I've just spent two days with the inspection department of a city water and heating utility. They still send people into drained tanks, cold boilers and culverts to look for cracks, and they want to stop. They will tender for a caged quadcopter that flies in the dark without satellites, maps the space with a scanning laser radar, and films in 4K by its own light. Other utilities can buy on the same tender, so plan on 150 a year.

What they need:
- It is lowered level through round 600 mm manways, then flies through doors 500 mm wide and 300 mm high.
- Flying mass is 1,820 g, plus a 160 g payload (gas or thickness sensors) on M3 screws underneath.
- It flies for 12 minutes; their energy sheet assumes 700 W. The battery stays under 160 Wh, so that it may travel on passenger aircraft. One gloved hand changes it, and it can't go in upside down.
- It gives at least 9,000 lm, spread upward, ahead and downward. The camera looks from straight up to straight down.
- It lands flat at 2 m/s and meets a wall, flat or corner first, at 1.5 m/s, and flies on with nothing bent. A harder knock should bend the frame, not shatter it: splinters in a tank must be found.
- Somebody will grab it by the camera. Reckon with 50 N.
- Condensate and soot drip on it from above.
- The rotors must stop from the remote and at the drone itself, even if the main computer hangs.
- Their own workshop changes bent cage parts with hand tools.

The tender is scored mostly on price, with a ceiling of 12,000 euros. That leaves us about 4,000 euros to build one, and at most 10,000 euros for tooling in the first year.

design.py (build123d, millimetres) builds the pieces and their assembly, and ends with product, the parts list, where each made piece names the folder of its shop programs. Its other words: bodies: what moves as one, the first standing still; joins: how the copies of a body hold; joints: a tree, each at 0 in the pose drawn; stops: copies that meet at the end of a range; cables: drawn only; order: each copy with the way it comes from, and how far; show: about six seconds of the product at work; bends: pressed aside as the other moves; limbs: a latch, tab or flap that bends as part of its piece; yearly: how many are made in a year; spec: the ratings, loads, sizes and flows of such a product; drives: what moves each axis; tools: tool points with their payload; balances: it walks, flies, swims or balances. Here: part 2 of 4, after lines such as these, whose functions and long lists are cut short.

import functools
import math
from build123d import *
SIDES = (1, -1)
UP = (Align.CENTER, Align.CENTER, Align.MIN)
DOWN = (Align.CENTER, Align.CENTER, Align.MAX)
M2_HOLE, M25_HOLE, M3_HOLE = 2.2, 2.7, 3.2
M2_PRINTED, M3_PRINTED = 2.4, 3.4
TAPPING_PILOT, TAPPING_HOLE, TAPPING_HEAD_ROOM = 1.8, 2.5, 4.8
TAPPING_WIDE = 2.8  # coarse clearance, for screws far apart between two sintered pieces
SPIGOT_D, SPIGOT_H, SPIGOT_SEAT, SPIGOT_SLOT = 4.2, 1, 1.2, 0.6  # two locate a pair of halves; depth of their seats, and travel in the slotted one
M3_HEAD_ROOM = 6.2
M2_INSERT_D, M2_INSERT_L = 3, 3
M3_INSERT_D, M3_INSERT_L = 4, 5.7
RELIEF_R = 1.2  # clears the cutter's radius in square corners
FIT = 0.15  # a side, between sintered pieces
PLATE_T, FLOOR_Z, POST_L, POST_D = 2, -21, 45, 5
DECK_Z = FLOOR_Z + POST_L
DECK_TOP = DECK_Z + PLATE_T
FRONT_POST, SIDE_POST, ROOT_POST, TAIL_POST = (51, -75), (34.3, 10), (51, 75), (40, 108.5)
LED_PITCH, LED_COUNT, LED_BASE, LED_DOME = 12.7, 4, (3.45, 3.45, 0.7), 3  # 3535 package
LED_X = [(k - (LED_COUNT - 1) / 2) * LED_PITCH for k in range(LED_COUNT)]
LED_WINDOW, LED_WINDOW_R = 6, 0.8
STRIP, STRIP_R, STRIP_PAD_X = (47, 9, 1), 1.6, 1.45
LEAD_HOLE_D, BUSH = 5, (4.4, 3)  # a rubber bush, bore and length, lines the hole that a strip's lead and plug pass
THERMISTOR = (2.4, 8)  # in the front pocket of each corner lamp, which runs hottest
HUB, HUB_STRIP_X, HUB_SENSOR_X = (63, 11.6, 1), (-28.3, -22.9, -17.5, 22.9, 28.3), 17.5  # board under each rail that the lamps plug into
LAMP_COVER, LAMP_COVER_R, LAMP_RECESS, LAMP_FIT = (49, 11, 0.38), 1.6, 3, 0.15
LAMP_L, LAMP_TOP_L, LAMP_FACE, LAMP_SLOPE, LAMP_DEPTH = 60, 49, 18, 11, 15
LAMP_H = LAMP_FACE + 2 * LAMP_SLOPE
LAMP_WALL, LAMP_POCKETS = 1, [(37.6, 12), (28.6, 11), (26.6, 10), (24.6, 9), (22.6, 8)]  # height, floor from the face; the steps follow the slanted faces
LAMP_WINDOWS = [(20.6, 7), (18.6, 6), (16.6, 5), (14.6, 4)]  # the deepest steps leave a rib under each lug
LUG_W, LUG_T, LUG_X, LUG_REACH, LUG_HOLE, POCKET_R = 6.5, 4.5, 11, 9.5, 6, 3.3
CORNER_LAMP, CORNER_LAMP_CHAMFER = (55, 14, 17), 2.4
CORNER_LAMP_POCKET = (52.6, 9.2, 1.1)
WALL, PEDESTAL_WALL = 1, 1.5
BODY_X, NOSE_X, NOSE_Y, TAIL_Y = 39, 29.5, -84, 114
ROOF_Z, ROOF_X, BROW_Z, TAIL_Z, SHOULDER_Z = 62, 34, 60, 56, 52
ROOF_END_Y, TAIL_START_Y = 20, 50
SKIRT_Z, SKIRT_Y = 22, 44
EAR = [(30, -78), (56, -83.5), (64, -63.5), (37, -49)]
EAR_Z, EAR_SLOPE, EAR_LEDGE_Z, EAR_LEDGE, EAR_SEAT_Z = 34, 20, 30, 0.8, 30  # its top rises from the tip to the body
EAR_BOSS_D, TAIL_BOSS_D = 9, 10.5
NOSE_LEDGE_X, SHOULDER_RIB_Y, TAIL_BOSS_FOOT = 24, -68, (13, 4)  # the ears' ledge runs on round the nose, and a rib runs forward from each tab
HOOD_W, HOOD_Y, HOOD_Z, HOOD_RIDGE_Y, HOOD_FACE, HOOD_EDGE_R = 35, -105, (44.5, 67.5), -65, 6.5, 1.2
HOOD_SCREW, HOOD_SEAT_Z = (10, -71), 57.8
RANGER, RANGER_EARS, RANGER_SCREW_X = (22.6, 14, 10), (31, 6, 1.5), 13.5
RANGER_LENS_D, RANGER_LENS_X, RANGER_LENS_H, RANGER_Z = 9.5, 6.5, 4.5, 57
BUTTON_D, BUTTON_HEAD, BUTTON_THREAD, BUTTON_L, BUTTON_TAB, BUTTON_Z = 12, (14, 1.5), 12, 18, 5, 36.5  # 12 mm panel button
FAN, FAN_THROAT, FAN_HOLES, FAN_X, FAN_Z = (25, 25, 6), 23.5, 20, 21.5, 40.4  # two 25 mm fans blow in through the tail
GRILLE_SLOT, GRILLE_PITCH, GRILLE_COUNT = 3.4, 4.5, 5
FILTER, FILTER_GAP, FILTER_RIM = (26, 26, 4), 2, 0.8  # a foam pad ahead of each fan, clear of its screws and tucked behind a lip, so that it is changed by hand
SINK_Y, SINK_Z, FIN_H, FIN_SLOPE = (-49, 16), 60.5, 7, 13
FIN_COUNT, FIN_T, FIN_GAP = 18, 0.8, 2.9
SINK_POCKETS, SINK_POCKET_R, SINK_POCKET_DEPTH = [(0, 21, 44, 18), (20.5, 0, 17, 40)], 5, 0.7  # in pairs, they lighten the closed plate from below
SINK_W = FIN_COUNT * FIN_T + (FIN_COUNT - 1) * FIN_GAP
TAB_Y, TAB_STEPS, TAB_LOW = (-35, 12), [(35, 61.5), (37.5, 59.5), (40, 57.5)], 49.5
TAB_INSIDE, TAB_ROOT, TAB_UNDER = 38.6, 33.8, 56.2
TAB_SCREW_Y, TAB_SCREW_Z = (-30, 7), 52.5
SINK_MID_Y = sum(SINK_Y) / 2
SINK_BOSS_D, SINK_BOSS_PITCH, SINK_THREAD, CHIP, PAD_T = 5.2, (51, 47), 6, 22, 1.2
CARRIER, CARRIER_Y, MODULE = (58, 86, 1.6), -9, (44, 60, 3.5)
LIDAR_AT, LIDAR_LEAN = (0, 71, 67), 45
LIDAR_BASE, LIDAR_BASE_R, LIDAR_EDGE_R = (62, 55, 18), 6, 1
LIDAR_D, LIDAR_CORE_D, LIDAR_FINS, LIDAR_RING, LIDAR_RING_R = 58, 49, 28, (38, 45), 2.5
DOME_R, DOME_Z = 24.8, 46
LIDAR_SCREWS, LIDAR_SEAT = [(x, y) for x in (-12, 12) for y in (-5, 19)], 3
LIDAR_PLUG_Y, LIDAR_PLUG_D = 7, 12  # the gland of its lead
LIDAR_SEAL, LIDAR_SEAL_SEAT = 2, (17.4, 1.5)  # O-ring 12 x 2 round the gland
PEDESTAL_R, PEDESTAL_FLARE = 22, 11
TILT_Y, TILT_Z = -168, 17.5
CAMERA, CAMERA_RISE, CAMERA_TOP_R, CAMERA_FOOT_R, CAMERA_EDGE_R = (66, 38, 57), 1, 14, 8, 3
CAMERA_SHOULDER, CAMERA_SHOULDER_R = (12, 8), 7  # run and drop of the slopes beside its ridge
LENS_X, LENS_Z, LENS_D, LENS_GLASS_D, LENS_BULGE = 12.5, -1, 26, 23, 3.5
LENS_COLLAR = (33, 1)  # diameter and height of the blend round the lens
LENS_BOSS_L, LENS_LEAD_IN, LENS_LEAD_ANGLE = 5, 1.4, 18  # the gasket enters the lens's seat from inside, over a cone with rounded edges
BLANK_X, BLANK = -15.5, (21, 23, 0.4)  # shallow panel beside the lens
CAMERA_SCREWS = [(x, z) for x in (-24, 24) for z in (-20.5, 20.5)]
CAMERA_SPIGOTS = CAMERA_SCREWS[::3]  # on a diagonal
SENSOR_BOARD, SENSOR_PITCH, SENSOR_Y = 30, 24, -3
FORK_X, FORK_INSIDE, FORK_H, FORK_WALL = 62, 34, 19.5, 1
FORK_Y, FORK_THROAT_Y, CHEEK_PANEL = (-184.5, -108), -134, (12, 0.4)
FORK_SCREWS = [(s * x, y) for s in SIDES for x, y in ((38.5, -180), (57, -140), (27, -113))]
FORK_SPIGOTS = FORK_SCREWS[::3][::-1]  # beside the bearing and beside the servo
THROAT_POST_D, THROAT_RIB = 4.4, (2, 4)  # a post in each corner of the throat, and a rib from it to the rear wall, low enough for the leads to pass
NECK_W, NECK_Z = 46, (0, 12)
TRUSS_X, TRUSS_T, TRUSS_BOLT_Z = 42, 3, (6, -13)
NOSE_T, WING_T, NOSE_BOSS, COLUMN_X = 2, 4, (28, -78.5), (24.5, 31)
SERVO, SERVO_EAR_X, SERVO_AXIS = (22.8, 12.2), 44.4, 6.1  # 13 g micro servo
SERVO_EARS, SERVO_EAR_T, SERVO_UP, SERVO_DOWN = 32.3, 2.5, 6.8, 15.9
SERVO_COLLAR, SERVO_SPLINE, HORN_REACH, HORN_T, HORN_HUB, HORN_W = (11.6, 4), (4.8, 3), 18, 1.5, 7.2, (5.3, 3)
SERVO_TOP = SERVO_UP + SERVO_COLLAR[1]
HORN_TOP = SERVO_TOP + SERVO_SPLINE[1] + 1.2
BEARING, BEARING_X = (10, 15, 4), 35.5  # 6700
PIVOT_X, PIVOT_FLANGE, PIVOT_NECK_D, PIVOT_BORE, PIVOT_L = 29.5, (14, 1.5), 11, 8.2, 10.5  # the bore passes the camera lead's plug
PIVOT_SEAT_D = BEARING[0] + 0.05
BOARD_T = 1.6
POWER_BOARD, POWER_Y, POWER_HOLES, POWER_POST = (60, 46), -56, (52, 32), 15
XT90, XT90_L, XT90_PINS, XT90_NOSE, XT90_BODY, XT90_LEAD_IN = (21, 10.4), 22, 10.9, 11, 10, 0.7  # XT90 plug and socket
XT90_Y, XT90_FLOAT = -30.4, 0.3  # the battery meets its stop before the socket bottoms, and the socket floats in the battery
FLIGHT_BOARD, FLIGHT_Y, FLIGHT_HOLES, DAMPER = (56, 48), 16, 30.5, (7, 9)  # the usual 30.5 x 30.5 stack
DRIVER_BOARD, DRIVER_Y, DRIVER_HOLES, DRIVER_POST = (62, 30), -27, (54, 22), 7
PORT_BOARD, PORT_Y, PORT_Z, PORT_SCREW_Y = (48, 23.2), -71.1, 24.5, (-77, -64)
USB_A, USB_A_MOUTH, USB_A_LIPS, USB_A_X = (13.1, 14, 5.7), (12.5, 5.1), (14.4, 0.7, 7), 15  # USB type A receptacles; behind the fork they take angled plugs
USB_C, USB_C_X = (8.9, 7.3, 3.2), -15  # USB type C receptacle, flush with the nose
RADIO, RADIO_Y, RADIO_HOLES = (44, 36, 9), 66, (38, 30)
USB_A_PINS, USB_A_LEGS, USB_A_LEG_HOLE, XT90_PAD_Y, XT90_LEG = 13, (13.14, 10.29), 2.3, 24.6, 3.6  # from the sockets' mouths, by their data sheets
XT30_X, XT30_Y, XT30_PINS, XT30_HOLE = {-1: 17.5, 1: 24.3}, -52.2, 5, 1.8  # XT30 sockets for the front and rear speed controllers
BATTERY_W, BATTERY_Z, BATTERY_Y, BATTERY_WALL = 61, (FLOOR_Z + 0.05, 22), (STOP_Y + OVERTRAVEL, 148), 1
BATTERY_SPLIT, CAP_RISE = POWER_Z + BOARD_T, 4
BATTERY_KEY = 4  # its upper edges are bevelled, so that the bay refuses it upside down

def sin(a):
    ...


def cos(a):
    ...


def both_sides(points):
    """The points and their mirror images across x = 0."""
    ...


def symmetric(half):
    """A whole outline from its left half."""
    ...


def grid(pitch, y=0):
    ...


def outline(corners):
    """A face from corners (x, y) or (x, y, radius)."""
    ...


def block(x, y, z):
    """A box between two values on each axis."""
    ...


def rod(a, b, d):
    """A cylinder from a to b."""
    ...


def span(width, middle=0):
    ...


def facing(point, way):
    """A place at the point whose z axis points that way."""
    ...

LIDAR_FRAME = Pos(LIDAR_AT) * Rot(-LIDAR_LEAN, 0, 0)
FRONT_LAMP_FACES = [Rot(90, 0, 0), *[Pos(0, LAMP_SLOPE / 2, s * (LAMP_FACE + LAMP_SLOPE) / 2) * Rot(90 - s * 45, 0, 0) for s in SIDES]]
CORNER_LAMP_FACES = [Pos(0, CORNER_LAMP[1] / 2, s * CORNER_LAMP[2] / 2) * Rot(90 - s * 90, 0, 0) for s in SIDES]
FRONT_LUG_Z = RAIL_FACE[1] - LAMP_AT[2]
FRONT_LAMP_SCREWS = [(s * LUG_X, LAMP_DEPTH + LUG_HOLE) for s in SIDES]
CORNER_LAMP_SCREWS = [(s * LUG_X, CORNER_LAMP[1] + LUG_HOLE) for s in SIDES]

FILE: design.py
# ---------------------------------------------------------------- lamps

def lamp_recess():
    """Room for an LED strip, its cover and its wires, below z = 0."""
    with BuildPart() as part:
        for size, radius, depth in ((LAMP_COVER, LAMP_COVER_R, LAMP_COVER[2]), (STRIP, STRIP_R, LAMP_RECESS)):
            with BuildSketch():
                RectangleRounded(size[0] + 2 * LAMP_FIT, size[1] + 2 * LAMP_FIT, radius + LAMP_FIT)
            extrude(amount=-depth)
        Cylinder(LEAD_HOLE_D / 2, LAMP_RECESS + 5, align=DOWN)
    return part.part


def lug_windows(length, height):
    """The three pockets beside and between a lamp's lugs: (x, width, height)."""
    inner, outer = LUG_X - LUG_W / 2, LUG_X + LUG_W / 2
    return [(0, 2 * inner, height), *[(s * (outer + length / 2) / 2, length / 2 - outer, height) for s in SIDES]]


def front_lamp_outline():
    return outline(symmetric([(LAMP_TOP_L / 2, LAMP_H / 2), (LAMP_L / 2, LAMP_FACE / 2), (LAMP_L / 2, -LAMP_FACE / 2), (LAMP_TOP_L / 2, -LAMP_H / 2)]))


def front_lamp_pocket(height):
    """One step of the hollow in a front lamp's back, seen from behind."""
    x, z = LAMP_L / 2 - LAMP_WALL, height / 2
    knee, lean = LAMP_FACE / 2 - 0.3, (LAMP_L - LAMP_TOP_L) / 2 / LAMP_SLOPE
    half = [(x - lean * (z - knee), z, POCKET_R), (x, knee, POCKET_R)] if z > knee + 2 * POCKET_R else [(x - lean * max(z - knee - 1.5, 0), z, POCKET_R)]
    return outline(symmetric([*half, *[(u, -v, r) for u, v, r in reversed(half)]]))


def make_front_lamp():
    """Three rows of emitters: ahead, 45 degrees up and 45 degrees down."""
    back = Plane.XZ.offset(-LAMP_DEPTH)
    with BuildPart() as part:
        with BuildSketch(back):
            add(front_lamp_outline())
        extrude(amount=LAMP_DEPTH)
        with BuildSketch(Plane.YZ):
            for s in SIDES:
                add(outline([(0, s * LAMP_FACE / 2), (LAMP_SLOPE, s * LAMP_H / 2), (0, s * LAMP_H / 2)]))
        extrude(amount=LAMP_L, both=True, mode=Mode.SUBTRACT)
        for height, floor in LAMP_POCKETS:
            with BuildSketch(back):
                add(front_lamp_pocket(height))
            extrude(amount=LAMP_DEPTH - floor, mode=Mode.SUBTRACT)
        for height, floor in LAMP_WINDOWS:
            with BuildSketch(back):
                for x, width, _ in lug_windows(LAMP_L - 2 * LAMP_WALL, height):
                    with Locations((x, 0)):
                        RectangleRounded(width, height, POCKET_R)
            extrude(amount=LAMP_DEPTH - floor, mode=Mode.SUBTRACT)
        for x, y in FRONT_LAMP_SCREWS:
            add(block(span(LUG_W, x), (LAMP_POCKETS[-1][1], LAMP_DEPTH + LUG_REACH), (FRONT_LUG_Z, FRONT_LUG_Z + LUG_T)))
            add(rod((x, y, FRONT_LUG_Z), (x, y, FRONT_LUG_Z + LUG_T), 3), mode=Mode.SUBTRACT)  # M3
        with Locations(*FRONT_LAMP_FACES):
            add(lamp_recess(), mode=Mode.SUBTRACT)
    return part.part


def corner_lamp_outline():
    x, z, c = CORNER_LAMP[0] / 2, CORNER_LAMP[2] / 2, CORNER_LAMP_CHAMFER
    return outline(symmetric([(x, z, 1), (x, c - z), (x - c, -z)]))


def make_corner_lamp():
    """One row of emitters looks up, one down."""
    depth = CORNER_LAMP[1]
    back = Plane.XZ.offset(-depth)
    with BuildPart() as part:
        with BuildSketch(back):
            add(corner_lamp_outline())
        extrude(amount=depth)
        with BuildSketch(back):
            for x, width, height in lug_windows(*CORNER_LAMP_POCKET[:2]):
                with Locations((x, 0)):
                    RectangleRounded(width, height, POCKET_R)
        extrude(amount=depth - CORNER_LAMP_POCKET[2], mode=Mode.SUBTRACT)
        for x, y in CORNER_LAMP_SCREWS:
            add(block(span(LUG_W, x), (depth, depth + LUG_REACH), (0, LUG_T)))
            add(rod((x, y, 0), (x, y, LUG_T), 3), mode=Mode.SUBTRACT)  # M3
        with Locations(*CORNER_LAMP_FACES):
            add(lamp_recess(), mode=Mode.SUBTRACT)
    return part.part


def bare_board(size, radius, holes=(), thickness=BOARD_T):
    """holes: (diameter, places)"""
    with BuildPart() as part:
        with BuildSketch():
            RectangleRounded(*size, radius)
            for d, places in holes:
                with Locations(*places):
                    Circle(d / 2, mode=Mode.SUBTRACT)
        extrude(amount=thickness)
    return part.part


def make_led_strip():
    return bare_board(STRIP[:2], STRIP_R, thickness=STRIP[2])


def make_emitter():
    with BuildPart() as part:
        with Locations((0, 0, LED_BASE[2] - 0.2)):
            Sphere(LED_DOME / 2)
        split(bisect_by=Plane.XY.offset(LED_BASE[2] / 2))
        Box(*LED_BASE, align=UP)
    return part.part


def make_lamp_bush():
    return ring(BUSH[0], LEAD_HOLE_D, BUSH[1])


def make_thermistor():
    d, length = THERMISTOR
    with BuildPart() as part:
        Box(d, length, d, align=(Align.CENTER, Align.MIN, Align.CENTER))
        fillet(part.edges().filter_by(Axis.Y), 0.6)
    return part.part


def make_lamp_hub():
    return bare_board(HUB[:2], 1, [(M3_HOLE, both_sides([(LUG_X, 0)]))], HUB[2])


def make_lamp_cover():
    with BuildPart() as part:
        with BuildSketch():
            RectangleRounded(*LAMP_COVER[:2], LAMP_COVER_R)
            with Locations(*[(x, 0) for x in LED_X]):
                RectangleRounded(LED_WINDOW, LED_WINDOW, LED_WINDOW_R, mode=Mode.SUBTRACT)
        extrude(amount=LAMP_COVER[2])
    return part.part


# ---------------------------------------------------------------- canopy

def canopy_form(inset, low):
    """The canopy's plain outside, or with an inset the room in it, from the height low upward."""
    x, bevel = BODY_X - inset, BODY_X - NOSE_X - 0.6 * inset
    with BuildPart() as part:
        with BuildSketch(Plane.XY.offset(low)):
            add(outline(symmetric([(x - bevel, NOSE_Y + inset, 4), (x, NOSE_Y + inset + bevel, 4), (x, TAIL_Y - inset, 2)])))
        extrude(amount=ROOF_Z)
        with BuildSketch(Plane.XZ):
            add(outline(symmetric([(x, 0), (x, SHOULDER_Z - inset / 4), (ROOF_X - 1 - inset * 0.8, ROOF_Z + 2 - inset * 0.6)])))
        extrude(amount=2 * TAIL_Y, both=True, mode=Mode.INTERSECT)
        with BuildSketch(Plane.YZ):
            add(outline([(NOSE_Y - 1, 0), (NOSE_Y - 1, BROW_Z - inset), (SINK_Y[0], ROOF_Z - inset), (ROOF_END_Y, ROOF_Z - inset, 20), (TAIL_START_Y, TAIL_Z - inset, 20), (TAIL_Y + 1, TAIL_Z - inset), (TAIL_Y + 1, 0)]))
        extrude(amount=2 * BODY_X, both=True, mode=Mode.INTERSECT)
    return part.part


def pedestal(inset, seat):
    """The flared column under the lidar, cut off seat below the lidar's base."""
    r, foot = PEDESTAL_R - inset, TAIL_Z - inset + 2
    with BuildPart() as part:
        with BuildSketch(Plane.XZ.offset(-LIDAR_AT[1])):
            add(outline([(0, foot - 4), (r + PEDESTAL_FLARE + 0.5, foot - 4), (r + PEDESTAL_FLARE + 0.5, foot), (r, foot, PEDESTAL_FLARE), (r, 100), (0, 100)]))
        revolve(axis=Axis((0, LIDAR_AT[1], 0), (0, 0, 1)))
        split(bisect_by=Plane(LIDAR_FRAME).offset(-seat), keep=Keep.BOTTOM)
    return part.part


def lidar_room(margin, below):
    with BuildPart() as part:
        with BuildSketch(Plane(LIDAR_FRAME).offset(-below)):
            RectangleRounded(LIDAR_BASE[0] + 2 * margin, LIDAR_BASE[1] + 2 * margin, LIDAR_BASE_R + margin)
        extrude(amount=LIDAR_RING[1])
    return part.part


def ear(side, inset):
    """Plan of the wing over a front arm's root."""
    face = outline([(side * x, y, 2.5) for x, y in EAR])
    return Face(face.outer_wire().offset_2d(-inset)) if inset else face


def under_ear(side, inset, plan_face):
    """A prism on the deck that reaches up to the ear's sloping top, or to the inset below it."""
    tip, edge = Vector(side * EAR[1][0], EAR[1][1], EAR_Z), Vector(EAR[2]) - Vector(EAR[1])
    outward = Vector(side * edge.Y, -edge.X).normalized()
    with BuildPart() as part:
        extrude(Pos(0, 0, DECK_TOP) * plan_face, amount=SHOULDER_Z - DECK_TOP, dir=(0, 0, 1))
        split(bisect_by=Plane(tip, z_dir=outward * sin(EAR_SLOPE) + Vector(0, 0, cos(EAR_SLOPE))).offset(-inset), keep=Keep.BOTTOM)
    return part.part

def sink_tab(side, margin=0):
    """Section of the stepped tab that hangs down a side of the canopy."""
    (x1, z1), (x2, z2), (x3, z3) = TAB_STEPS
    top = [(x3, TAB_LOW), (x3, z3), (x2, z3), (x2, z2), (x1, z2), (x1, z1), (SINK_W / 2 - 1, z1)] if not margin else [(x3 + 1, TAB_LOW - margin), (x3 + 1, ROOF_Z + 1), (SINK_W / 2 - 1, ROOF_Z + 1)]
    under = [(SINK_W / 2 - 1, SINK_Z), (TAB_ROOT - margin, SINK_Z), (TAB_ROOT - margin, TAB_UNDER - margin), (TAB_INSIDE - margin / 3, TAB_UNDER - margin), (TAB_INSIDE - margin / 3, TAB_LOW - margin)]
    return outline([(side * x, z) for x, z in top + under])


def make_canopy():
    posts = both_sides([FRONT_POST, TAIL_POST])
    outside, ledge = canopy_form(0, SKIRT_Z), canopy_form(-EAR_LEDGE, DECK_TOP)
    with BuildPart() as room:
        add([canopy_form(WALL, SKIRT_Z - 1), pedestal(PEDESTAL_WALL, LIDAR_SEAT)])
        add(lidar_room(WALL + 0.3, LIDAR_SEAT), mode=Mode.SUBTRACT)
        add(block(span(2 * BODY_X), (SINK_Y[0] - 3, SINK_Y[1] + 3), (SINK_Z - 1.5, ROOF_Z)), mode=Mode.SUBTRACT)  # ledge under the heat sink
        for side in SIDES:
            for y in TAB_SCREW_Y:  # bosses for the inserts
                add(block((side * (TAB_ROOT - 1), side * BODY_X), span(8, y), (TAB_SCREW_Z - 3.5, ROOF_Z)), mode=Mode.SUBTRACT)
            add(block((side * (TAB_ROOT - FIT - WALL), side * BODY_X), (TAB_Y[0] - 2, TAB_Y[1] + 2), (TAB_UNDER - FIT - WALL, ROOF_Z)), mode=Mode.SUBTRACT)
            add(block((side * (TAB_INSIDE - FIT - WALL), side * BODY_X), (TAB_Y[0] - 2, TAB_Y[1] + 2), (TAB_LOW - FIT - WALL, ROOF_Z)), mode=Mode.SUBTRACT)
        with Locations(*[(x, y, HOOD_SEAT_Z) for x, y in both_sides([HOOD_SCREW])]):
            Cylinder(3, 4, align=UP, mode=Mode.SUBTRACT)
    with BuildPart() as part:
        add([outside, pedestal(0, 0)])
        for side in SIDES:
            body = outline([(side * x, y) for x, y in ((0, NOSE_Y - 1), (NOSE_X + 1, NOSE_Y - 1), (BODY_X, NOSE_Y + BODY_X - NOSE_X - 2), (BODY_X, 0), (0, 0))])
            add(under_ear(side, 0, ear(side, 0)))
            with BuildSketch(Plane.XY.offset(DECK_TOP)):
                add(ear(side, -EAR_LEDGE))
            extrude(amount=EAR_LEDGE_Z - DECK_TOP)
            add(under_ear(side, WALL, ear(side, WALL) - body), mode=Mode.SUBTRACT)
            add(under_ear(side, WALL / 2, Face(Wire.make_circle(EAR_BOSS_D / 2, Plane((side * FRONT_POST[0], FRONT_POST[1], 0))))))
            with BuildSketch(Plane.YZ.offset(side * (BODY_X + 0.5))):  # gusset ahead of the tail boss
                add(outline([(TAIL_POST[1] - 20, DECK_TOP), (TAIL_POST[1], DECK_TOP), (TAIL_POST[1], SHOULDER_Z)]))
            extrude(amount=1.5, both=True)
            with Locations((side * TAIL_POST[0], TAIL_POST[1], DECK_TOP)):
                Cone(TAIL_BOSS_FOOT[0] / 2, TAIL_BOSS_D / 2 - 0.1, TAIL_BOSS_FOOT[1], align=UP)
            add(ledge & block((side * NOSE_LEDGE_X, side * BODY_X), (NOSE_Y - 1, FRONT_POST[1]), (DECK_TOP, EAR_LEDGE_Z)))
            with BuildSketch(Plane.XZ.offset(-SHOULDER_RIB_Y)):
                x, z = TAB_STEPS[1][0], TAB_STEPS[2][1]
                add(outline([(side * x, z), (side * (x - 1.6), z), (side * x, z - 3.2)]))
            extrude(amount=SHOULDER_RIB_Y - TAB_Y[0])
        add(room.part, mode=Mode.SUBTRACT)
        add(lidar_room(0.3, 0), mode=Mode.SUBTRACT)
        for s in SIDES:  # ahead of and behind the skirt the rim stands on the deck
            add(block(span(4 * BODY_X), (s * SKIRT_Y, s * 2 * TAIL_Y), (0, DECK_TOP)), mode=Mode.SUBTRACT)
        with Locations(*[(x, y, DECK_TOP) for x, y in both_sides([TAIL_POST])]):
            Cylinder(TAIL_BOSS_D / 2, TAIL_Z - DECK_TOP, align=UP)
        for x, y in posts:
            add([rod((x, y, DECK_TOP), (x, y, ROOF_Z), M3_PRINTED), rod((x, y, EAR_SEAT_Z), (x, y, ROOF_Z), M3_HEAD_ROOM)], mode=Mode.SUBTRACT)
        add(block(span(SINK_W + 2 * FIT), (SINK_Y[0] - FIT, SINK_Y[1] + FIT), (SINK_Z, ROOF_Z + 1)), mode=Mode.SUBTRACT)
        add(block(span(SINK_W - 4), (SINK_Y[0] + 2, SINK_Y[1] - 2), (SHOULDER_Z, ROOF_Z)), mode=Mode.SUBTRACT)
        for side in SIDES:
            with BuildSketch(Plane.XZ.offset(FIT - TAB_Y[0])):
                add(sink_tab(side, FIT))
            extrude(amount=TAB_Y[0] - TAB_Y[1] - 2 * FIT, mode=Mode.SUBTRACT)
            add([rod((side * SINK_W / 2, y, SINK_Z), (side * SINK_W / 2, y, ROOF_Z), 2 * RELIEF_R) for y in TAB_Y], mode=Mode.SUBTRACT)  # clears the cutter's radius beside the tabs
            for y in TAB_SCREW_Y:
                add(rod((side * BODY_X, y, TAB_SCREW_Z), (side * (TAB_ROOT + 0.3), y, TAB_SCREW_Z), M2_INSERT_D), mode=Mode.SUBTRACT)
        with Locations(LIDAR_FRAME):
            with Locations(*LIDAR_SCREWS):
                Cylinder(M3_PRINTED / 2, LIDAR_SEAT + 0.5, align=DOWN, mode=Mode.SUBTRACT)
            with Locations((0, LIDAR_PLUG_Y)):
                Cylinder(LIDAR_PLUG_D / 2 + 0.3, LIDAR_SEAT + 0.5, align=DOWN, mode=Mode.SUBTRACT)
                Cylinder(LIDAR_SEAL_SEAT[0] / 2, LIDAR_SEAL_SEAT[1], align=DOWN, mode=Mode.SUBTRACT)
        with Locations(*[(x, y, HOOD_SEAT_Z) for x, y in both_sides([HOOD_SCREW])]):
            Cylinder(TAPPING_HOLE / 2, 5, align=UP, mode=Mode.SUBTRACT)
        add(block(span(16), span(6, NOSE_Y), (HOOD_Z[0] - FIT, RANGER_Z)), mode=Mode.SUBTRACT)  # takes the hood's tongue and its lead
        add(block(span(USB_C[0] + 0.8, USB_C_X), span(6, NOSE_Y), (DECK_Z, PORT_Z + BOARD_T + USB_C[2] + 0.4)), mode=Mode.SUBTRACT)
        add(rod((0, TAIL_Y - 3, BUTTON_Z), (0, TAIL_Y + 1, BUTTON_Z), BUTTON_D + 0.3), mode=Mode.SUBTRACT)
        for side in SIDES:  # filter frames, air inlets and screw holes of the fans
            for margin, start, end, mode in ((FILTER_RIM, 0, FILTER_GAP + FILTER[2] + FILTER_RIM, Mode.ADD), (-FILTER_RIM, 0, 2 * FILTER[2], Mode.SUBTRACT), (0, FILTER_GAP, FILTER_GAP + FILTER[2], Mode.SUBTRACT)):
                add(block(span(FILTER[0] + 2 * margin, side * FAN_X), (TAIL_Y + start, TAIL_Y + end), span(FILTER[1] + 2 * margin, FAN_Z)), mode=mode)
            with BuildSketch(Plane((side * FAN_X, TAIL_Y, FAN_Z), x_dir=(1, 0, 0), z_dir=(0, -1, 0))):
                with GridLocations(GRILLE_PITCH, 0, GRILLE_COUNT, 1):
                    Rectangle(GRILLE_SLOT, FAN_THROAT)
                Circle(FAN_THROAT / 2, mode=Mode.INTERSECT)
                with Locations(*grid((FAN_HOLES, FAN_HOLES))[::2]):
                    Circle(TAPPING_HOLE / 2)
            extrude(amount=WALL + 0.1, mode=Mode.SUBTRACT)
    return part.part


def make_sensor_hood():
    low, top = HOOD_Z
    on_roof = lambda y: (y, BROW_Z + (ROOF_Z - BROW_Z) * (y - NOSE_Y + 1) / (SINK_Y[0] - NOSE_Y + 1) + 0.02)
    tail = on_roof(SINK_Y[0] - 4)
    with BuildPart() as room:  # it leaves a bar for the rangefinder and two bosses
        with BuildSketch(Plane.YZ):
            add(outline([(HOOD_Y + 1.5 * WALL, low + WALL), (HOOD_Y + 1.5 * WALL, top - WALL), (HOOD_RIDGE_Y - 1, top - WALL), (tail[0] - 3, tail[1] + 0.9), (tail[0] - 3, low + WALL)]))
        extrude(amount=HOOD_W / 2 - WALL, both=True)
        add(block(span(HOOD_W), (HOOD_Y, HOOD_Y + HOOD_FACE), span(RANGER_LENS_D + 2.5, RANGER_Z)), mode=Mode.SUBTRACT)
        add([rod((x, y, low), (x, y, top), 5.5) for x, y in both_sides([HOOD_SCREW])], mode=Mode.SUBTRACT)
    with BuildPart() as part:
        with BuildSketch(Plane.YZ):
            add(outline([(HOOD_Y, low), (HOOD_Y, top, 1.5), (HOOD_RIDGE_Y, top, 6), (tail[0], tail[1] + 0.9), tail, on_roof(NOSE_Y), (NOSE_Y, low)]))
        extrude(amount=HOOD_W / 2, both=True)
        with BuildSketch():
            add(outline(symmetric([(HOOD_W / 2, HOOD_Y, 2.5), (HOOD_W / 2, 0)])))
        extrude(amount=2 * top, mode=Mode.INTERSECT)
        with BuildSketch(Plane.XZ):
            add(outline(symmetric([(HOOD_W / 2, low), (HOOD_W / 2, top, HOOD_EDGE_R)])))
        extrude(amount=-HOOD_Y, mode=Mode.INTERSECT)
        add(room.part, mode=Mode.SUBTRACT)
        add(block(span(16 - 2 * FIT), span(6, NOSE_Y), (low, low + WALL)))  # tongue
        for s in SIDES:
            with Locations(Pos(s * RANGER_LENS_X, HOOD_Y, RANGER_Z) * Rot(90, 0, 0)):
                CounterSinkHole(RANGER_LENS_D / 2 + FIT, RANGER_LENS_D / 2 + 0.9, HOOD_FACE + 0.1, 90)
            add(rod((s * RANGER_SCREW_X, HOOD_Y + 1, RANGER_Z), (s * RANGER_SCREW_X, HOOD_Y + HOOD_FACE, RANGER_Z), TAPPING_PILOT), mode=Mode.SUBTRACT)
            add(rod((s * HOOD_SCREW[0], HOOD_SCREW[1], HOOD_SEAT_Z), (s * HOOD_SCREW[0], HOOD_SCREW[1], top - 1.2), TAPPING_PILOT), mode=Mode.SUBTRACT)
    return part.part


def make_rangefinder():
    """Its face is z = 0 and it looks along -z."""
    with BuildPart() as part:
        Box(*RANGER, align=UP)
        Box(*RANGER_EARS, align=UP)
        with GridLocations(2 * RANGER_LENS_X, 0, 2, 1):
            Cylinder(RANGER_LENS_D / 2, RANGER_LENS_H, align=DOWN)
        with GridLocations(2 * RANGER_SCREW_X, 0, 2, 1):
            Cylinder(M2_PRINTED / 2, RANGER_EARS[2], align=UP, mode=Mode.SUBTRACT)
            with Locations((0, 0, RANGER_EARS[2])):
                Cylinder(3.2, RANGER[2], align=UP, mode=Mode.SUBTRACT)
    return part.part


def make_heat_sink():
    front, rear = SINK_Y
    with BuildPart() as part:
        add(block(span(SINK_W), SINK_Y, (SINK_Z, ROOF_Z)))
        for k in range(FIN_COUNT):
            with BuildSketch(Plane.YZ.offset(k * (FIN_T + FIN_GAP) - SINK_W / 2)):
                add(outline([(front, ROOF_Z), (rear, ROOF_Z), (rear, ROOF_Z + FIN_H), (front + FIN_SLOPE, ROOF_Z + FIN_H)]))
            extrude(amount=FIN_T)
        with BuildSketch(Plane.XZ.offset(-TAB_Y[0])):
            add([sink_tab(side) for side in SIDES])
        extrude(amount=TAB_Y[0] - TAB_Y[1])
        add(block(span(CHIP), span(CHIP, SINK_MID_Y), (TAB_UNDER, SINK_Z)))  # reaches down to the processor
        with BuildSketch(Plane.XY.offset(SINK_Z)):
            for x, y, width, length in SINK_POCKETS:
                with Locations(*[(s * x, SINK_MID_Y + s * y) for s in SIDES]):
                    RectangleRounded(width, length, SINK_POCKET_R)
        extrude(amount=SINK_POCKET_DEPTH, mode=Mode.SUBTRACT)
        with Locations(*[(x, y, TAB_LOW) for x, y in grid(SINK_BOSS_PITCH, SINK_MID_Y)]):
            Cylinder(SINK_BOSS_D / 2, SINK_Z - TAB_LOW, align=UP)
            Cylinder(1.25, SINK_THREAD, align=UP, mode=Mode.SUBTRACT)  # M2.5
            Cylinder(1.025, SINK_THREAD + 2, align=UP, mode=Mode.SUBTRACT)
        for side in SIDES:
            for y in TAB_SCREW_Y:
                add(rod((side * TAB_INSIDE, y, TAB_SCREW_Z), (side * TAB_STEPS[2][0], y, TAB_SCREW_Z), M2_HOLE), mode=Mode.SUBTRACT)
    return part.part


def make_thermal_pad():
    with BuildPart() as part:
        Box(CHIP, CHIP, PAD_T, align=UP)
    return part.part


def make_computer():
    """Module on its carrier, whose top is z = 0; the sockets hang below and take their plugs from the ends."""
    with BuildPart() as part:
        with Locations((0, CARRIER_Y - SINK_MID_Y)):
            Box(*CARRIER, align=DOWN)
            with GridLocations(13, CARRIER[1] - 7, 4, 2):
                Box(10, 5, CARRIER[2] + 4, align=DOWN)
        Box(*MODULE, align=UP)
        Box(CHIP, CHIP, TAB_UNDER - PAD_T - TAB_LOW, align=UP)
        with Locations(*grid(SINK_BOSS_PITCH)):
            Cylinder(M25_HOLE / 2, CARRIER[2], align=DOWN, mode=Mode.SUBTRACT)
    return part.part


def make_fan():
    """Its intake is z = 0 and it blows along +z."""
    with BuildPart() as part:
        with BuildSketch():
            RectangleRounded(*FAN[:2], 2)
            Circle(FAN_THROAT / 2, mode=Mode.SUBTRACT)
            Circle(FAN_THROAT / 4)
            with PolarLocations(FAN_THROAT * 3 / 8, 5):
                Rectangle(FAN_THROAT / 4 + 1, 1)
            with GridLocations(FAN_HOLES, FAN_HOLES, 2, 2):
                Circle(TAPPING_PILOT / 2, mode=Mode.SUBTRACT)
        extrude(amount=FAN[2])
    return part.part


def make_air_filter():
    with BuildPart() as part:
        Box(*FILTER, align=UP)
    return part.part


def make_safety_button():
    with BuildPart() as part:
        Cylinder(BUTTON_HEAD[0] / 2, BUTTON_HEAD[1], align=UP)
        chamfer(part.edges().group_by(Axis.Z)[-1], 0.8)
        Cylinder(4.5, BUTTON_HEAD[1] + 0.3, align=UP)
        Cylinder(BUTTON_D / 2, BUTTON_THREAD, align=DOWN)
        Cylinder(BUTTON_D / 2 - 1, BUTTON_L, align=DOWN)
        with GridLocations(5, 0, 2, 1):
            Box(0.5, 2.2, BUTTON_L + BUTTON_TAB, align=DOWN)
    return part.part


# ---------------------------------------------------------------- lidar

def make_lidar_base():
    with BuildPart() as part:
        with BuildSketch():
            RectangleRounded(*LIDAR_BASE[:2], LIDAR_BASE_R)
        extrude(amount=LIDAR_BASE[2])
        fillet(part.edges().group_by(Axis.Z)[-1] + part.edges().group_by(Axis.Z)[0], LIDAR_EDGE_R)
        with Locations(*LIDAR_SCREWS, *grid((LIDAR_BASE[0] - 8, LIDAR_BASE[1] - 8))):
            Cylinder(1.5, 6, align=UP, mode=Mode.SUBTRACT)
        with Locations((0, LIDAR_PLUG_Y)):
            Cylinder(LIDAR_PLUG_D / 2, 8, align=DOWN)
    return part.part


def make_lidar_drum():
    with BuildPart() as part:
        with BuildSketch(Plane.XY.offset(LIDAR_BASE[2])):
            Circle(LIDAR_CORE_D / 2)
            with PolarLocations(LIDAR_CORE_D / 2, LIDAR_FINS):
                Rectangle(LIDAR_D - LIDAR_CORE_D - 2, 1.6)
        extrude(amount=LIDAR_RING[0] - LIDAR_BASE[2])
        with Locations((0, 0, LIDAR_RING[0])):
            Cylinder(4.05, 10, align=DOWN, mode=Mode.SUBTRACT)
    return part.part


def make_lidar_ring():
    with BuildPart() as part:
        with BuildSketch(Plane.XY.offset(LIDAR_RING[0])):
            Circle(LIDAR_D / 2)
            Circle(DOME_R - 1.5, mode=Mode.SUBTRACT)
        extrude(amount=LIDAR_RING[1] - LIDAR_RING[0])
        fillet(part.edges().group_by(Axis.Z)[-1].sort_by(SortBy.LENGTH)[-1], LIDAR_RING_R)
    return part.part


def make_lidar_dome():
    with BuildPart() as part:
        with Locations((0, 0, DOME_Z)):
            Sphere(DOME_R)
            Sphere(DOME_R - 1.5, mode=Mode.SUBTRACT)
        split(bisect_by=Plane.XY.offset(LIDAR_RING[1]))
    return part.part


def make_lidar_scanner():
    """The turning mirror head"""
    low = LIDAR_RING[0] + 0.3
    with BuildPart() as part:
        add([rod((0, 0, low - 10), (0, 0, low), 8), rod((0, 0, low), (0, 0, low + 24), 24)])
        split(bisect_by=Plane((0, 0, low + 14), z_dir=(0, -2, 3)), keep=Keep.BOTTOM)
    return part.part


# ---------------------------------------------------------------- camera and fork

def horn_outline(margin=0):
    root, tip = (w / 2 + margin for w in HORN_W)
    return outline(symmetric([(root, 0), (tip, HORN_REACH + 3 * margin, 1.2)]))


def spigot_seats(first, second):
    """A round seat for the first spigot, and for the second a slot that points to it."""
    d, way = SPIGOT_D + 2 * FIT, Vector(second) - Vector(first)
    with BuildSketch() as seats:
        with Locations(first):
            Circle(d / 2)
        with Locations(second):
            SlotCenterToCenter(SPIGOT_SLOT, d, rotation=math.degrees(math.atan2(way.Y, way.X)))
    return seats.sketch


def camera_form(inset):
    y, z, (run, drop) = CAMERA[1] / 2 - inset, CAMERA[2] / 2 - inset, CAMERA_SHOULDER
    ridge, shoulder = CAMERA[1] / 2 - run - 0.3 * inset, CAMERA_RISE + CAMERA[2] / 2 - drop - 0.5 * inset
    with BuildPart() as part:
        with BuildSketch(Plane.YZ):
            add(outline(symmetric([(ridge, CAMERA_RISE + z, CAMERA_TOP_R - inset), (y, shoulder, CAMERA_SHOULDER_R - inset), (y, CAMERA_RISE - z, CAMERA_FOOT_R - inset)])))
        extrude(amount=CAMERA[0] / 2 - inset, both=True)
        fillet(part.edges().group_by(Axis.X)[0] + part.edges().group_by(Axis.X)[-1], CAMERA_EDGE_R - inset)
    return part.part


@functools.cache
def camera_shell():
    """Both halves as one, round the tilt axis, with the pockets that trap the servo's horn and the pivot."""
    side, horn = CAMERA[0] / 2, SERVO_EAR_X - HORN_TOP
    with BuildPart() as room:
        add(camera_form(WALL))
        add(block((horn - 1.4, side), span(10), (-6, HORN_REACH + 2)), mode=Mode.SUBTRACT)
        add(rod((-side, 0, 0), (1.5 - PIVOT_X, 0, 0), PIVOT_FLANGE[0] + 3), mode=Mode.SUBTRACT)
        for x, z in CAMERA_SCREWS:
            add([rod((x, -side, z), (x, 0, z), 5), rod((x, 0, z), (x, side, z), 7)], mode=Mode.SUBTRACT)
        for x, z in grid((SENSOR_PITCH, SENSOR_PITCH), LENS_Z):
            add(rod((LENS_X + x, -side, z), (LENS_X + x, SENSOR_Y, z), 4.6), mode=Mode.SUBTRACT)
        add(rod((LENS_X, -side, LENS_Z), (LENS_X, LENS_BOSS_L - CAMERA[1] / 2, LENS_Z), LENS_D + 2.6), mode=Mode.SUBTRACT)
    with BuildPart() as part:
        add(camera_form(0))
        add(room.part, mode=Mode.SUBTRACT)
        add([rod((horn - FIT, 0, 0), (side, 0, 0), HORN_HUB + 0.2), rod((horn - 1.5, 0, 0), (horn, 0, 0), 4.4)], mode=Mode.SUBTRACT)
        with BuildSketch(Plane.YZ.offset(horn - FIT)):  # the halves close on the horn's edges
            add(horn_outline(0.05))
        extrude(amount=HORN_T + 2 * FIT, mode=Mode.SUBTRACT)
        add([rod((-side, 0, 0), (-PIVOT_X, 0, 0), PIVOT_NECK_D + 0.1), rod((-PIVOT_X - PIVOT_FLANGE[1] - FIT, 0, 0), (FIT - PIVOT_X, 0, 0), PIVOT_FLANGE[0] + 2 * FIT),
             rod((-PIVOT_X, 0, 0), (2 - PIVOT_X, 0, 0), PIVOT_NECK_D)], mode=Mode.SUBTRACT)
    return part.part


def make_camera_front():
    face, r = -CAMERA[1] / 2, LENS_D / 2
    mouth, mouth_r = face + LENS_BOSS_L, r + LENS_LEAD_IN * sin(LENS_LEAD_ANGLE) / cos(LENS_LEAD_ANGLE)
    with BuildPart() as part:
        add(camera_shell())
        split(bisect_by=Plane.XZ)
        with Locations(Pos(LENS_X, face, LENS_Z) * Rot(90, 0, 0)):
            Cone(LENS_COLLAR[0] / 2, LENS_D / 2 + 0.5, LENS_COLLAR[1], align=UP)
        with BuildSketch(Plane((LENS_X, 0, LENS_Z))):  # the lens's seat and its lead-in
            add(outline([(0, face - 2), (r, face - 2), (r, mouth - LENS_LEAD_IN, 1), (mouth_r, mouth, 0.2), (mouth_r + 0.4, mouth), (0, mouth + 1)]))
        revolve(axis=Axis((LENS_X, 0, LENS_Z), (0, 1, 0)), mode=Mode.SUBTRACT)
        add(block(span(BLANK[0] + 2 * WALL, BLANK_X), (face + WALL / 2, face + WALL + BLANK[2]), span(BLANK[1] + 2 * WALL, LENS_Z)))  # keeps the wall behind the panel
        with BuildSketch(Plane.XZ.offset(-face)):
            with Locations((BLANK_X, LENS_Z)):
                RectangleRounded(*BLANK[:2], 1)
        extrude(amount=-BLANK[2], mode=Mode.SUBTRACT)
        add([rod((x, 0, z), (x, SPIGOT_H, z), SPIGOT_D) for x, z in CAMERA_SPIGOTS])
        for x, z in CAMERA_SCREWS:
            add(rod((x, -8, z), (x, SPIGOT_H, z), TAPPING_PILOT), mode=Mode.SUBTRACT)
        for x, z in grid((SENSOR_PITCH, SENSOR_PITCH), LENS_Z):
            add(rod((LENS_X + x, SENSOR_Y - 7, z), (LENS_X + x, SENSOR_Y, z), TAPPING_PILOT), mode=Mode.SUBTRACT)
    return part.part


def make_camera_rear():
    with BuildPart() as part:
        add(camera_shell())
        split(bisect_by=Plane.XZ, keep=Keep.BOTTOM)
        with BuildSketch(Plane.XZ):
            add(spigot_seats(*CAMERA_SPIGOTS))
        extrude(amount=-SPIGOT_SEAT, mode=Mode.SUBTRACT)
        for x, z in CAMERA_SCREWS:
            add([rod((x, 0, z), (x, 3, z), TAPPING_WIDE), rod((x, 3, z), (x, CAMERA[1], z), TAPPING_HEAD_ROOM)], mode=Mode.SUBTRACT)
    return part.part


LENS_L = CAMERA[1] / 2 + SENSOR_Y  # from the sensor board to the shell's face
GASKET_Z = LENS_L - 2.6


def make_camera_module():
    """Sensor board with its lens barrel, which looks along +z."""
    with BuildPart() as part:
        Box(SENSOR_BOARD - 1, SENSOR_BOARD, BOARD_T, align=DOWN)
        Box(16, 16, 5, align=UP)  # M12 x 0.5 lens holder
        Cylinder(7, LENS_L, align=UP)
        add(rod((0, 0, LENS_L - 6), (0, 0, LENS_L), LENS_D - 0.2))
        with BuildSketch(Plane.XY.offset(GASKET_Z - 1)):
            Circle(LENS_D / 2)
            Circle(LENS_D / 2 - 1.2, mode=Mode.SUBTRACT)
        extrude(amount=2, mode=Mode.SUBTRACT)
        with GridLocations(SENSOR_PITCH, SENSOR_PITCH, 2, 2):
            Cylinder(M2_PRINTED / 2, BOARD_T, align=DOWN, mode=Mode.SUBTRACT)
    return part.part


def make_lens_glass():
    radius = (LENS_GLASS_D ** 2 / 4 + LENS_BULGE ** 2) / (2 * LENS_BULGE)
    with BuildPart() as part:
        with Locations((0, 0, LENS_BULGE - radius)):
            Sphere(radius)
        split(bisect_by=Plane.XY)
    return part.part


def make_pivot():
    """Hollow, for the camera's cable; the flange is trapped between the shell's halves."""
    neck = BEARING_X - PIVOT_X
    with BuildPart() as part:
        Cylinder(PIVOT_FLANGE[0] / 2, PIVOT_FLANGE[1], align=UP)
        Cylinder(PIVOT_NECK_D / 2, neck, align=UP)
        Cylinder(PIVOT_SEAT_D / 2, PIVOT_L, align=UP)
        chamfer(part.edges().group_by(Axis.Z)[-1], 0.3)
        Cylinder(PIVOT_BORE / 2, PIVOT_L, align=UP, mode=Mode.SUBTRACT)
    return part.part


def ring(inside, outside, height):
    with BuildPart() as part:
        Cylinder(outside / 2, height, align=UP)
        Cylinder(inside / 2, height, align=UP, mode=Mode.SUBTRACT)
    return part.part


def make_bearing_inner():
    return ring(BEARING[0], BEARING[0] + 1.4, BEARING[2])


def make_bearing_outer():
    return ring(BEARING[0] + 1.5, BEARING[1], BEARING[2])


def make_servo_case():
    middle = SERVO_AXIS - SERVO[0] / 2
    with BuildPart() as part:
        add(block(span(SERVO[0], middle), span(SERVO[1]), (-SERVO_DOWN, SERVO_UP)))
        add(block(span(SERVO_EARS, middle), span(SERVO[1]), (0, SERVO_EAR_T)))
        add([rod((0, 0, SERVO_UP), (0, 0, SERVO_TOP), SERVO_COLLAR[0]), rod((-6.6, 0, SERVO_UP), (-6.6, 0, SERVO_TOP), 5.6)])
        with Locations((middle, 0)), GridLocations(SERVO_EARS - 4.5, 0, 2, 1):
            Cylinder(1, SERVO_EAR_T, align=UP, mode=Mode.SUBTRACT)
        add(rod((0, 0, SERVO_TOP - 2), (0, 0, SERVO_TOP), SERVO_SPLINE[0] + 0.1), mode=Mode.SUBTRACT)
    return part.part


def make_servo_output():
    """The splined shaft with its horn screwed on."""
    with BuildPart() as part:
        add([rod((0, 0, SERVO_TOP - 1.9), (0, 0, HORN_TOP), SERVO_SPLINE[0]), rod((0, 0, SERVO_TOP + 0.5), (0, 0, HORN_TOP), HORN_HUB), rod((0, 0, HORN_TOP), (0, 0, HORN_TOP + 1), 3.6)])
        with BuildSketch(Plane.XY.offset(HORN_TOP - HORN_T)):
            add(horn_outline())
        extrude(amount=HORN_T)
    return part.part


def fork_form(inset):
    (front, rear), x, inner, z = FORK_Y, FORK_X - inset, FORK_INSIDE + inset, FORK_H / 2 - inset
    front, rear, bevel, rear_bevel = front + inset, rear - inset, 2.5 - 0.6 * inset, 5 - 0.6 * inset
    with BuildPart() as part:
        with BuildSketch(Plane.XY.offset(TILT_Z)):
            add(outline(symmetric([(inner, FORK_THROAT_Y + inset, 1 + inset), (inner, front), (x - bevel, front), (x, front + bevel), (x, rear - rear_bevel), (x - rear_bevel, rear)])))
        extrude(amount=z, both=True)
        with BuildSketch(Plane.XZ):
            add(outline(symmetric([(x - bevel, TILT_Z + z), (x, TILT_Z + z - bevel), (x, TILT_Z - z + bevel), (x - bevel, TILT_Z - z)])))
        extrude(amount=-front + 1, mode=Mode.INTERSECT)
    return part.part


@functools.cache
def fork_shell():
    """Both halves as one, with the servo's bed in the left cheek and the bearing's seat in the right."""
    heights = span(FORK_H, TILT_Z)
    servo_y = TILT_Y - SERVO_AXIS + SERVO[0] / 2
    on_axis = lambda a, b, d, y=0: rod((a, TILT_Y + y, TILT_Z), (b, TILT_Y + y, TILT_Z), d)
    with BuildPart() as room:
        add(fork_form(FORK_WALL))
        add(block((SERVO_EAR_X - SERVO_EAR_T - 1.6, SERVO_EAR_X + 1.6), (FORK_Y[0], servo_y + SERVO_EARS / 2 + 1.6), heights), mode=Mode.SUBTRACT)
        add(block((-FORK_INSIDE, -BEARING_X - BEARING[2] - 1.3), span(BEARING[1] + 3, TILT_Y), heights), mode=Mode.SUBTRACT)
        for x, y in FORK_SCREWS:
            add([rod((x, y, heights[0]), (x, y, TILT_Z), 7), rod((x, y, TILT_Z), (x, y, heights[1]), 5)], mode=Mode.SUBTRACT)
    with BuildPart() as part:
        add(fork_form(0))
        add(room.part, mode=Mode.SUBTRACT)
        add([block((SERVO_EAR_X - SERVO_UP - FIT, SERVO_EAR_X + SERVO_DOWN + FIT), span(SERVO[0] + 2 * FIT, servo_y), span(SERVO[1] + 0.1, TILT_Z)),  # the halves close on the case
             block((SERVO_EAR_X - SERVO_EAR_T - FIT, SERVO_EAR_X + FIT), span(SERVO_EARS + 4 * FIT, servo_y), span(SERVO[1] + 0.1, TILT_Z)),
             on_axis(FORK_INSIDE - 1, SERVO_EAR_X, SERVO_COLLAR[0] + 0.3), on_axis(FORK_INSIDE - 1, SERVO_EAR_X, 6, 6.6)], mode=Mode.SUBTRACT)
        add([on_axis(FIT - BEARING_X, -BEARING_X - BEARING[2] - FIT, BEARING[1] + 0.02), on_axis(1 - FORK_INSIDE, -BEARING_X - BEARING[2] - 2, BEARING[1] - 1.6)], mode=Mode.SUBTRACT)
    return part.part


def make_fork_top():
    with BuildPart() as part:
        add(fork_shell())
        split(bisect_by=Plane.XY.offset(TILT_Z))
        add([rod((x, y, TILT_Z - SPIGOT_H), (x, y, TILT_Z), SPIGOT_D) for x, y in FORK_SPIGOTS])
        for x, y in FORK_SCREWS:
            add(rod((x, y, TILT_Z - SPIGOT_H), (x, y, TILT_Z + 7.8), TAPPING_PILOT), mode=Mode.SUBTRACT)
        for margin, depth, mode in ((FORK_WALL, FORK_WALL + CHEEK_PANEL[1], Mode.ADD), (0, CHEEK_PANEL[1], Mode.SUBTRACT)):  # a shallow panel on each cheek, and the wall under it
            with BuildSketch(Plane.XY.offset(TILT_Z + FORK_H / 2)):
                with Locations(*both_sides([((FORK_X + FORK_INSIDE) / 2, TILT_Y - 4)])):
                    RectangleRounded(CHEEK_PANEL[0] + 2 * margin, CHEEK_PANEL[0] + 2 * margin, 3 + margin)
            extrude(amount=-depth, mode=mode)
    return part.part

def make_fork_bottom():
    """With the duct for the cables and the two trusses that carry the fork."""
    low, rear = TILT_Z - FORK_H / 2, FORK_Y[1]
    high_bolt, low_bolt = TRUSS_BOLT_Z
    with BuildPart() as part:
        add(fork_shell())
        split(bisect_by=Plane.XY.offset(TILT_Z), keep=Keep.BOTTOM)
        with BuildSketch(Plane.YZ):
            add(outline([(rear - 0.5, low), (NOSE_Y, NECK_Z[0]), (NOSE_Y, NECK_Z[1]), (rear, TILT_Z), (rear - 0.5, TILT_Z)]))
        extrude(amount=NECK_W / 2, both=True)
        with BuildSketch(Plane.YZ):
            add(outline([(rear - 2, low + FORK_WALL), (rear, low + FORK_WALL), (NOSE_Y, NECK_Z[0] + FORK_WALL), (NOSE_Y, NECK_Z[1] - FORK_WALL), (rear, TILT_Z - FORK_WALL), (rear - 2, TILT_Z - FORK_WALL)]))
        extrude(amount=NECK_W / 2 - FORK_WALL, both=True, mode=Mode.SUBTRACT)
        for side in SIDES:
            x, y = side * (FORK_INSIDE + 1.5 * FORK_WALL), FORK_THROAT_Y + 1.5 * FORK_WALL
            add([rod((x, y, low + 0.5), (x, y, TILT_Z), THROAT_POST_D), block(span(THROAT_RIB[0], x), (y, rear - 0.5), (low + 0.5, low + THROAT_RIB[1]))])
            with BuildSketch(Plane.YZ.offset(side * TRUSS_X)):
                add(outline([(-140, low + 0.5), (-121, -8, 4), (NOSE_Y, low_bolt - 3), (NOSE_Y, high_bolt + 3), (rear, low + 0.5)]))
                add([outline([(-130, 4.5, 1), (-120.5, -4, 1), (-114, 4.5, 1)]), outline([(-116, -5.5, 1), (-98, -9.5, 1), (-109, 3.5, 1)]), outline([(-105, 4.5, 1), (-94.5, -8, 1), (-94.5, 4.5, 1)])], mode=Mode.SUBTRACT)
            extrude(amount=TRUSS_T / 2, both=True)
            for z in TRUSS_BOLT_Z:
                add(rod((side * TRUSS_X, NOSE_Y - 9, z), (side * TRUSS_X, NOSE_Y, z), 2 * M3_INSERT_D))
                add(rod((side * TRUSS_X, NOSE_Y - 7.5, z), (side * TRUSS_X, NOSE_Y, z), M3_INSERT_D), mode=Mode.SUBTRACT)
        with BuildSketch(Plane.XY.offset(TILT_Z)):
            add(spigot_seats(*FORK_SPIGOTS))
        extrude(amount=-SPIGOT_SEAT, mode=Mode.SUBTRACT)
        for x, y in FORK_SCREWS:
            add([rod((x, y, low), (x, y, TILT_Z), TAPPING_WIDE), rod((x, y, low - 1), (x, y, TILT_Z - 3), TAPPING_HEAD_ROOM)], mode=Mode.SUBTRACT)
    return part.part


USB_A_Z = PORT_Z - USB_A[2] / 2


def make_nose_wall():
    """Stands between floor and deck, and carries the fork and the port board."""
    inside, wing, top, notch = NOSE_Y + NOSE_T, TRUSS_X + 4.5, NECK_Z[1] - 1, PORT_BOARD[0] / 2
    with BuildPart() as part:
        with BuildSketch(Plane.XZ.offset(-inside)):
            add(outline(symmetric([(notch, DECK_TOP), (notch, DECK_Z), (COLUMN_X[1], DECK_Z), (COLUMN_X[1], top, 2), (wing, top, 3), (wing, FLOOR_Z)])))
            with Locations(*both_sides([(USB_A_X, USB_A_Z - USB_A_LIPS[2] / 2 - 2 * FIT)])):  # notches that pass the sockets' lips
                Rectangle(USB_A_LIPS[0] + 4 * FIT, 2 * USB_A_LIPS[2], align=(Align.CENTER, Align.MIN), mode=Mode.SUBTRACT)
            with Locations((0, sum(NECK_Z) / 2)):
                SlotOverall(NECK_W - 14, 8, mode=Mode.SUBTRACT)
            with Locations(*both_sides([(TRUSS_X, z) for z in TRUSS_BOLT_Z])):
                Circle(M3_PRINTED / 2, mode=Mode.SUBTRACT)
            with Locations((0, -11)), GridLocations(5, 0, 9, 1):  # air inlets
                SlotOverall(12, 2.4, rotation=90, mode=Mode.SUBTRACT)
        extrude(amount=NOSE_T)
        for s in SIDES:  # thick wings take the trusses' pull to a column from floor to deck, which the power board notches
            with BuildSketch(Plane.XZ.offset(-inside)):
                add(outline([(s * COLUMN_X[1], FLOOR_Z), (s * COLUMN_X[1], top), (s * wing, top, 3), (s * wing, FLOOR_Z)]))
                with Locations(*[(s * TRUSS_X, z) for z in TRUSS_BOLT_Z]):
                    Circle(M3_PRINTED / 2, mode=Mode.SUBTRACT)
            extrude(amount=NOSE_T - WING_T)
            column = [s * x for x in COLUMN_X]
            add([block(column, (inside, POWER_Y - POWER_BOARD[1] / 2 - 0.3), (FLOOR_Z, 0)), block(column, (inside, inside + 6), (0, DECK_Z)),
                 block((column[1], s * (COLUMN_X[1] + 4.5)), (inside, inside + 6), (FLOOR_Z, top))])
        for x, y in both_sides([NOSE_BOSS]):
            for z, way in ((FLOOR_Z, 1), (DECK_Z, -1)):
                add(rod((x, y, z), (x, y, z + way * 9), 7.4))
                add(rod((x, y, z), (x, y, z + way * 7.5), M3_INSERT_D), mode=Mode.SUBTRACT)
        add(block(span(2 * notch + 2 * FIT), (PORT_Y - PORT_BOARD[1] / 2 - FIT, inside), (PORT_Z, DECK_TOP)), mode=Mode.SUBTRACT)  # rebate for the port board's edge
        with BuildSketch(Plane.YZ):  # bracket under the port board
            add(outline([(inside, PORT_Z), (PORT_SCREW_Y[1] + 3, PORT_Z), (PORT_SCREW_Y[1] + 3, PORT_Z - 7), (inside, PORT_Z - 10)]))
        extrude(amount=3, both=True)
        for y in PORT_SCREW_Y:
            add(rod((0, y, PORT_Z - 6), (0, y, PORT_Z), TAPPING_PILOT), mode=Mode.SUBTRACT)
    return part.part


# ---------------------------------------------------------------- boards

def make_power_board():
    return bare_board(POWER_BOARD, 2, [(M3_HOLE, grid(POWER_HOLES)), (XT90_LEG + 0.2, both_sides([(XT90_PINS / 2, XT90_Y - XT90_PAD_Y - POWER_Y)])),
                                       (XT30_HOLE, both_sides([(x, y - POWER_Y) for x in XT30_X.values() for y in span(XT30_PINS, XT30_Y)]))])


def make_flight_board():
    return bare_board(FLIGHT_BOARD, 3, [(M3_HOLE, grid((FLIGHT_HOLES, FLIGHT_HOLES)))])


def make_lamp_driver():
    return bare_board(DRIVER_BOARD, 2, [(M25_HOLE, grid(DRIVER_HOLES))])


def make_port_board():
    return bare_board(PORT_BOARD, 1, [(M25_HOLE, [(0, y - PORT_Y) for y in PORT_SCREW_Y]),
                                      (USB_A_LEG_HOLE, both_sides([(USB_A_X + s * USB_A_LEGS[0] / 2, NOSE_Y + USB_A_LEGS[1] - PORT_Y) for s in SIDES]))])


def make_usb_a_shell():
    """Its mouth is y = 0 and looks along -y."""
    width, length, height = USB_A
    with BuildPart() as part:
        add([block(span(width), (0, length), span(height)), block(span(USB_A_LIPS[0]), (0, USB_A_LIPS[1]), span(USB_A_MOUTH[1] - 1)), block(span(USB_A_MOUTH[0] - 1), (0, USB_A_LIPS[1]), span(USB_A_LIPS[2]))])
        add(block(span(USB_A_MOUTH[0]), (0, length - 0.3), span(USB_A_MOUTH[1])), mode=Mode.SUBTRACT)
        for s in SIDES:  # legs
            add(block((s * USB_A_MOUTH[0] / 2, s * width / 2), span(1.6, USB_A_LEGS[1]), (0, height / 2 + BOARD_T + 0.6)))
    return part.part


def make_usb_a_tongue():
    with BuildPart() as part:
        add([block(span(11.1), (0.3, 9), (0, 1.9)), block(span(USB_A_MOUTH[0]), (9, USB_A[1] - 0.3), span(USB_A_MOUTH[1]))])
    return part.part


def make_usb_c_socket():
    width, length, height = USB_C
    with BuildPart() as part:
        with BuildSketch(Plane.XZ):
            RectangleRounded(width, height, 1.2)
        extrude(amount=-length)
        with BuildSketch(Plane.XZ):
            RectangleRounded(8.3, 2.6, 1)
            Rectangle(6.7, 0.7, mode=Mode.SUBTRACT)
        extrude(amount=-6.2, mode=Mode.SUBTRACT)
    return part.part


def make_radio():
    with BuildPart() as part:
        with BuildSketch():
            RectangleRounded(*RADIO[:2], 2)
        extrude(amount=RADIO[2])
        with Locations((0, 0, RADIO[2])), GridLocations(4, 0, 8, 1):
            Box(2, RADIO[1], 2, align=DOWN, mode=Mode.SUBTRACT)
        with Locations(*grid(RADIO_HOLES)):
            Cylinder(1.25, 5, align=UP, mode=Mode.SUBTRACT)
    return part.part


# ---------------------------------------------------------------- battery

XT90_Z = BATTERY_SPLIT + XT90[1] / 2


def make_battery_plug():
    """The male half on the power board; its mouth is y = 0 and looks along +y."""
    with BuildPart() as part:
        add(block(span(XT90[0]), (-XT90_L, 0), span(XT90[1])))
        add(block(span(XT90[0] - 2), (-XT90_NOSE, 0), span(XT90[1] - 2)), mode=Mode.SUBTRACT)
        chamfer(part.faces().sort_by(Axis.Y)[-1].inner_wires()[0].edges(), XT90_LEAD_IN / 2)
        for s in SIDES:
            add(rod((s * XT90_PINS / 2, -XT90_NOSE, 0), (s * XT90_PINS / 2, -1.5, 0), 4.5))
            add([rod((s * XT90_PINS / 2, -XT90_L, 0), (s * XT90_PINS / 2, -XT90_PAD_Y, 0), 3.4), rod((s * XT90_PINS / 2, -XT90_PAD_Y, 2), (s * XT90_PINS / 2, -XT90_PAD_Y, -XT90[1] / 2 - BOARD_T - 1), XT90_LEG)])
    return part.part


def make_battery_socket():
    with BuildPart() as part:
        add([block(span(XT90[0]), (0, XT90_BODY), span(XT90[1])), block(span(XT90[0] - 2.2), (0.3 - XT90_NOSE, 0), span(XT90[1] - 2.2)), block(span(XT90[0] + 3), (2, 4), span(XT90[1]))])
        chamfer(part.edges().group_by(Axis.Y)[0], XT90_LEAD_IN)
        for s in SIDES:
            add(rod((s * XT90_PINS / 2, -XT90_NOSE, 0), (s * XT90_PINS / 2, -1, 0), 4.55), mode=Mode.SUBTRACT)
            with Locations(facing((s * XT90_PINS / 2, 0.3 - XT90_NOSE, 0), (0, 1, 0))):
                Cone(4.55 / 2 + XT90_LEAD_IN, 4.55 / 2, XT90_LEAD_IN, align=UP, mode=Mode.SUBTRACT)
    return part.part


def battery_section(inset):
    """The pack's section, or with an inset the room in it; with a negative inset, the bay round it."""
    x, low, top, key = BATTERY_W / 2 - inset, BATTERY_Z[0] + inset, BATTERY_Z[1] - inset, BATTERY_KEY - 0.6 * inset
    return outline(symmetric([(x - key, top), (x, top - key), (x, low, 1.5 - inset / 2)]))


def across(y):
    """The plane of a section at y; it looks forward."""
    return Plane.XZ.offset(-y)
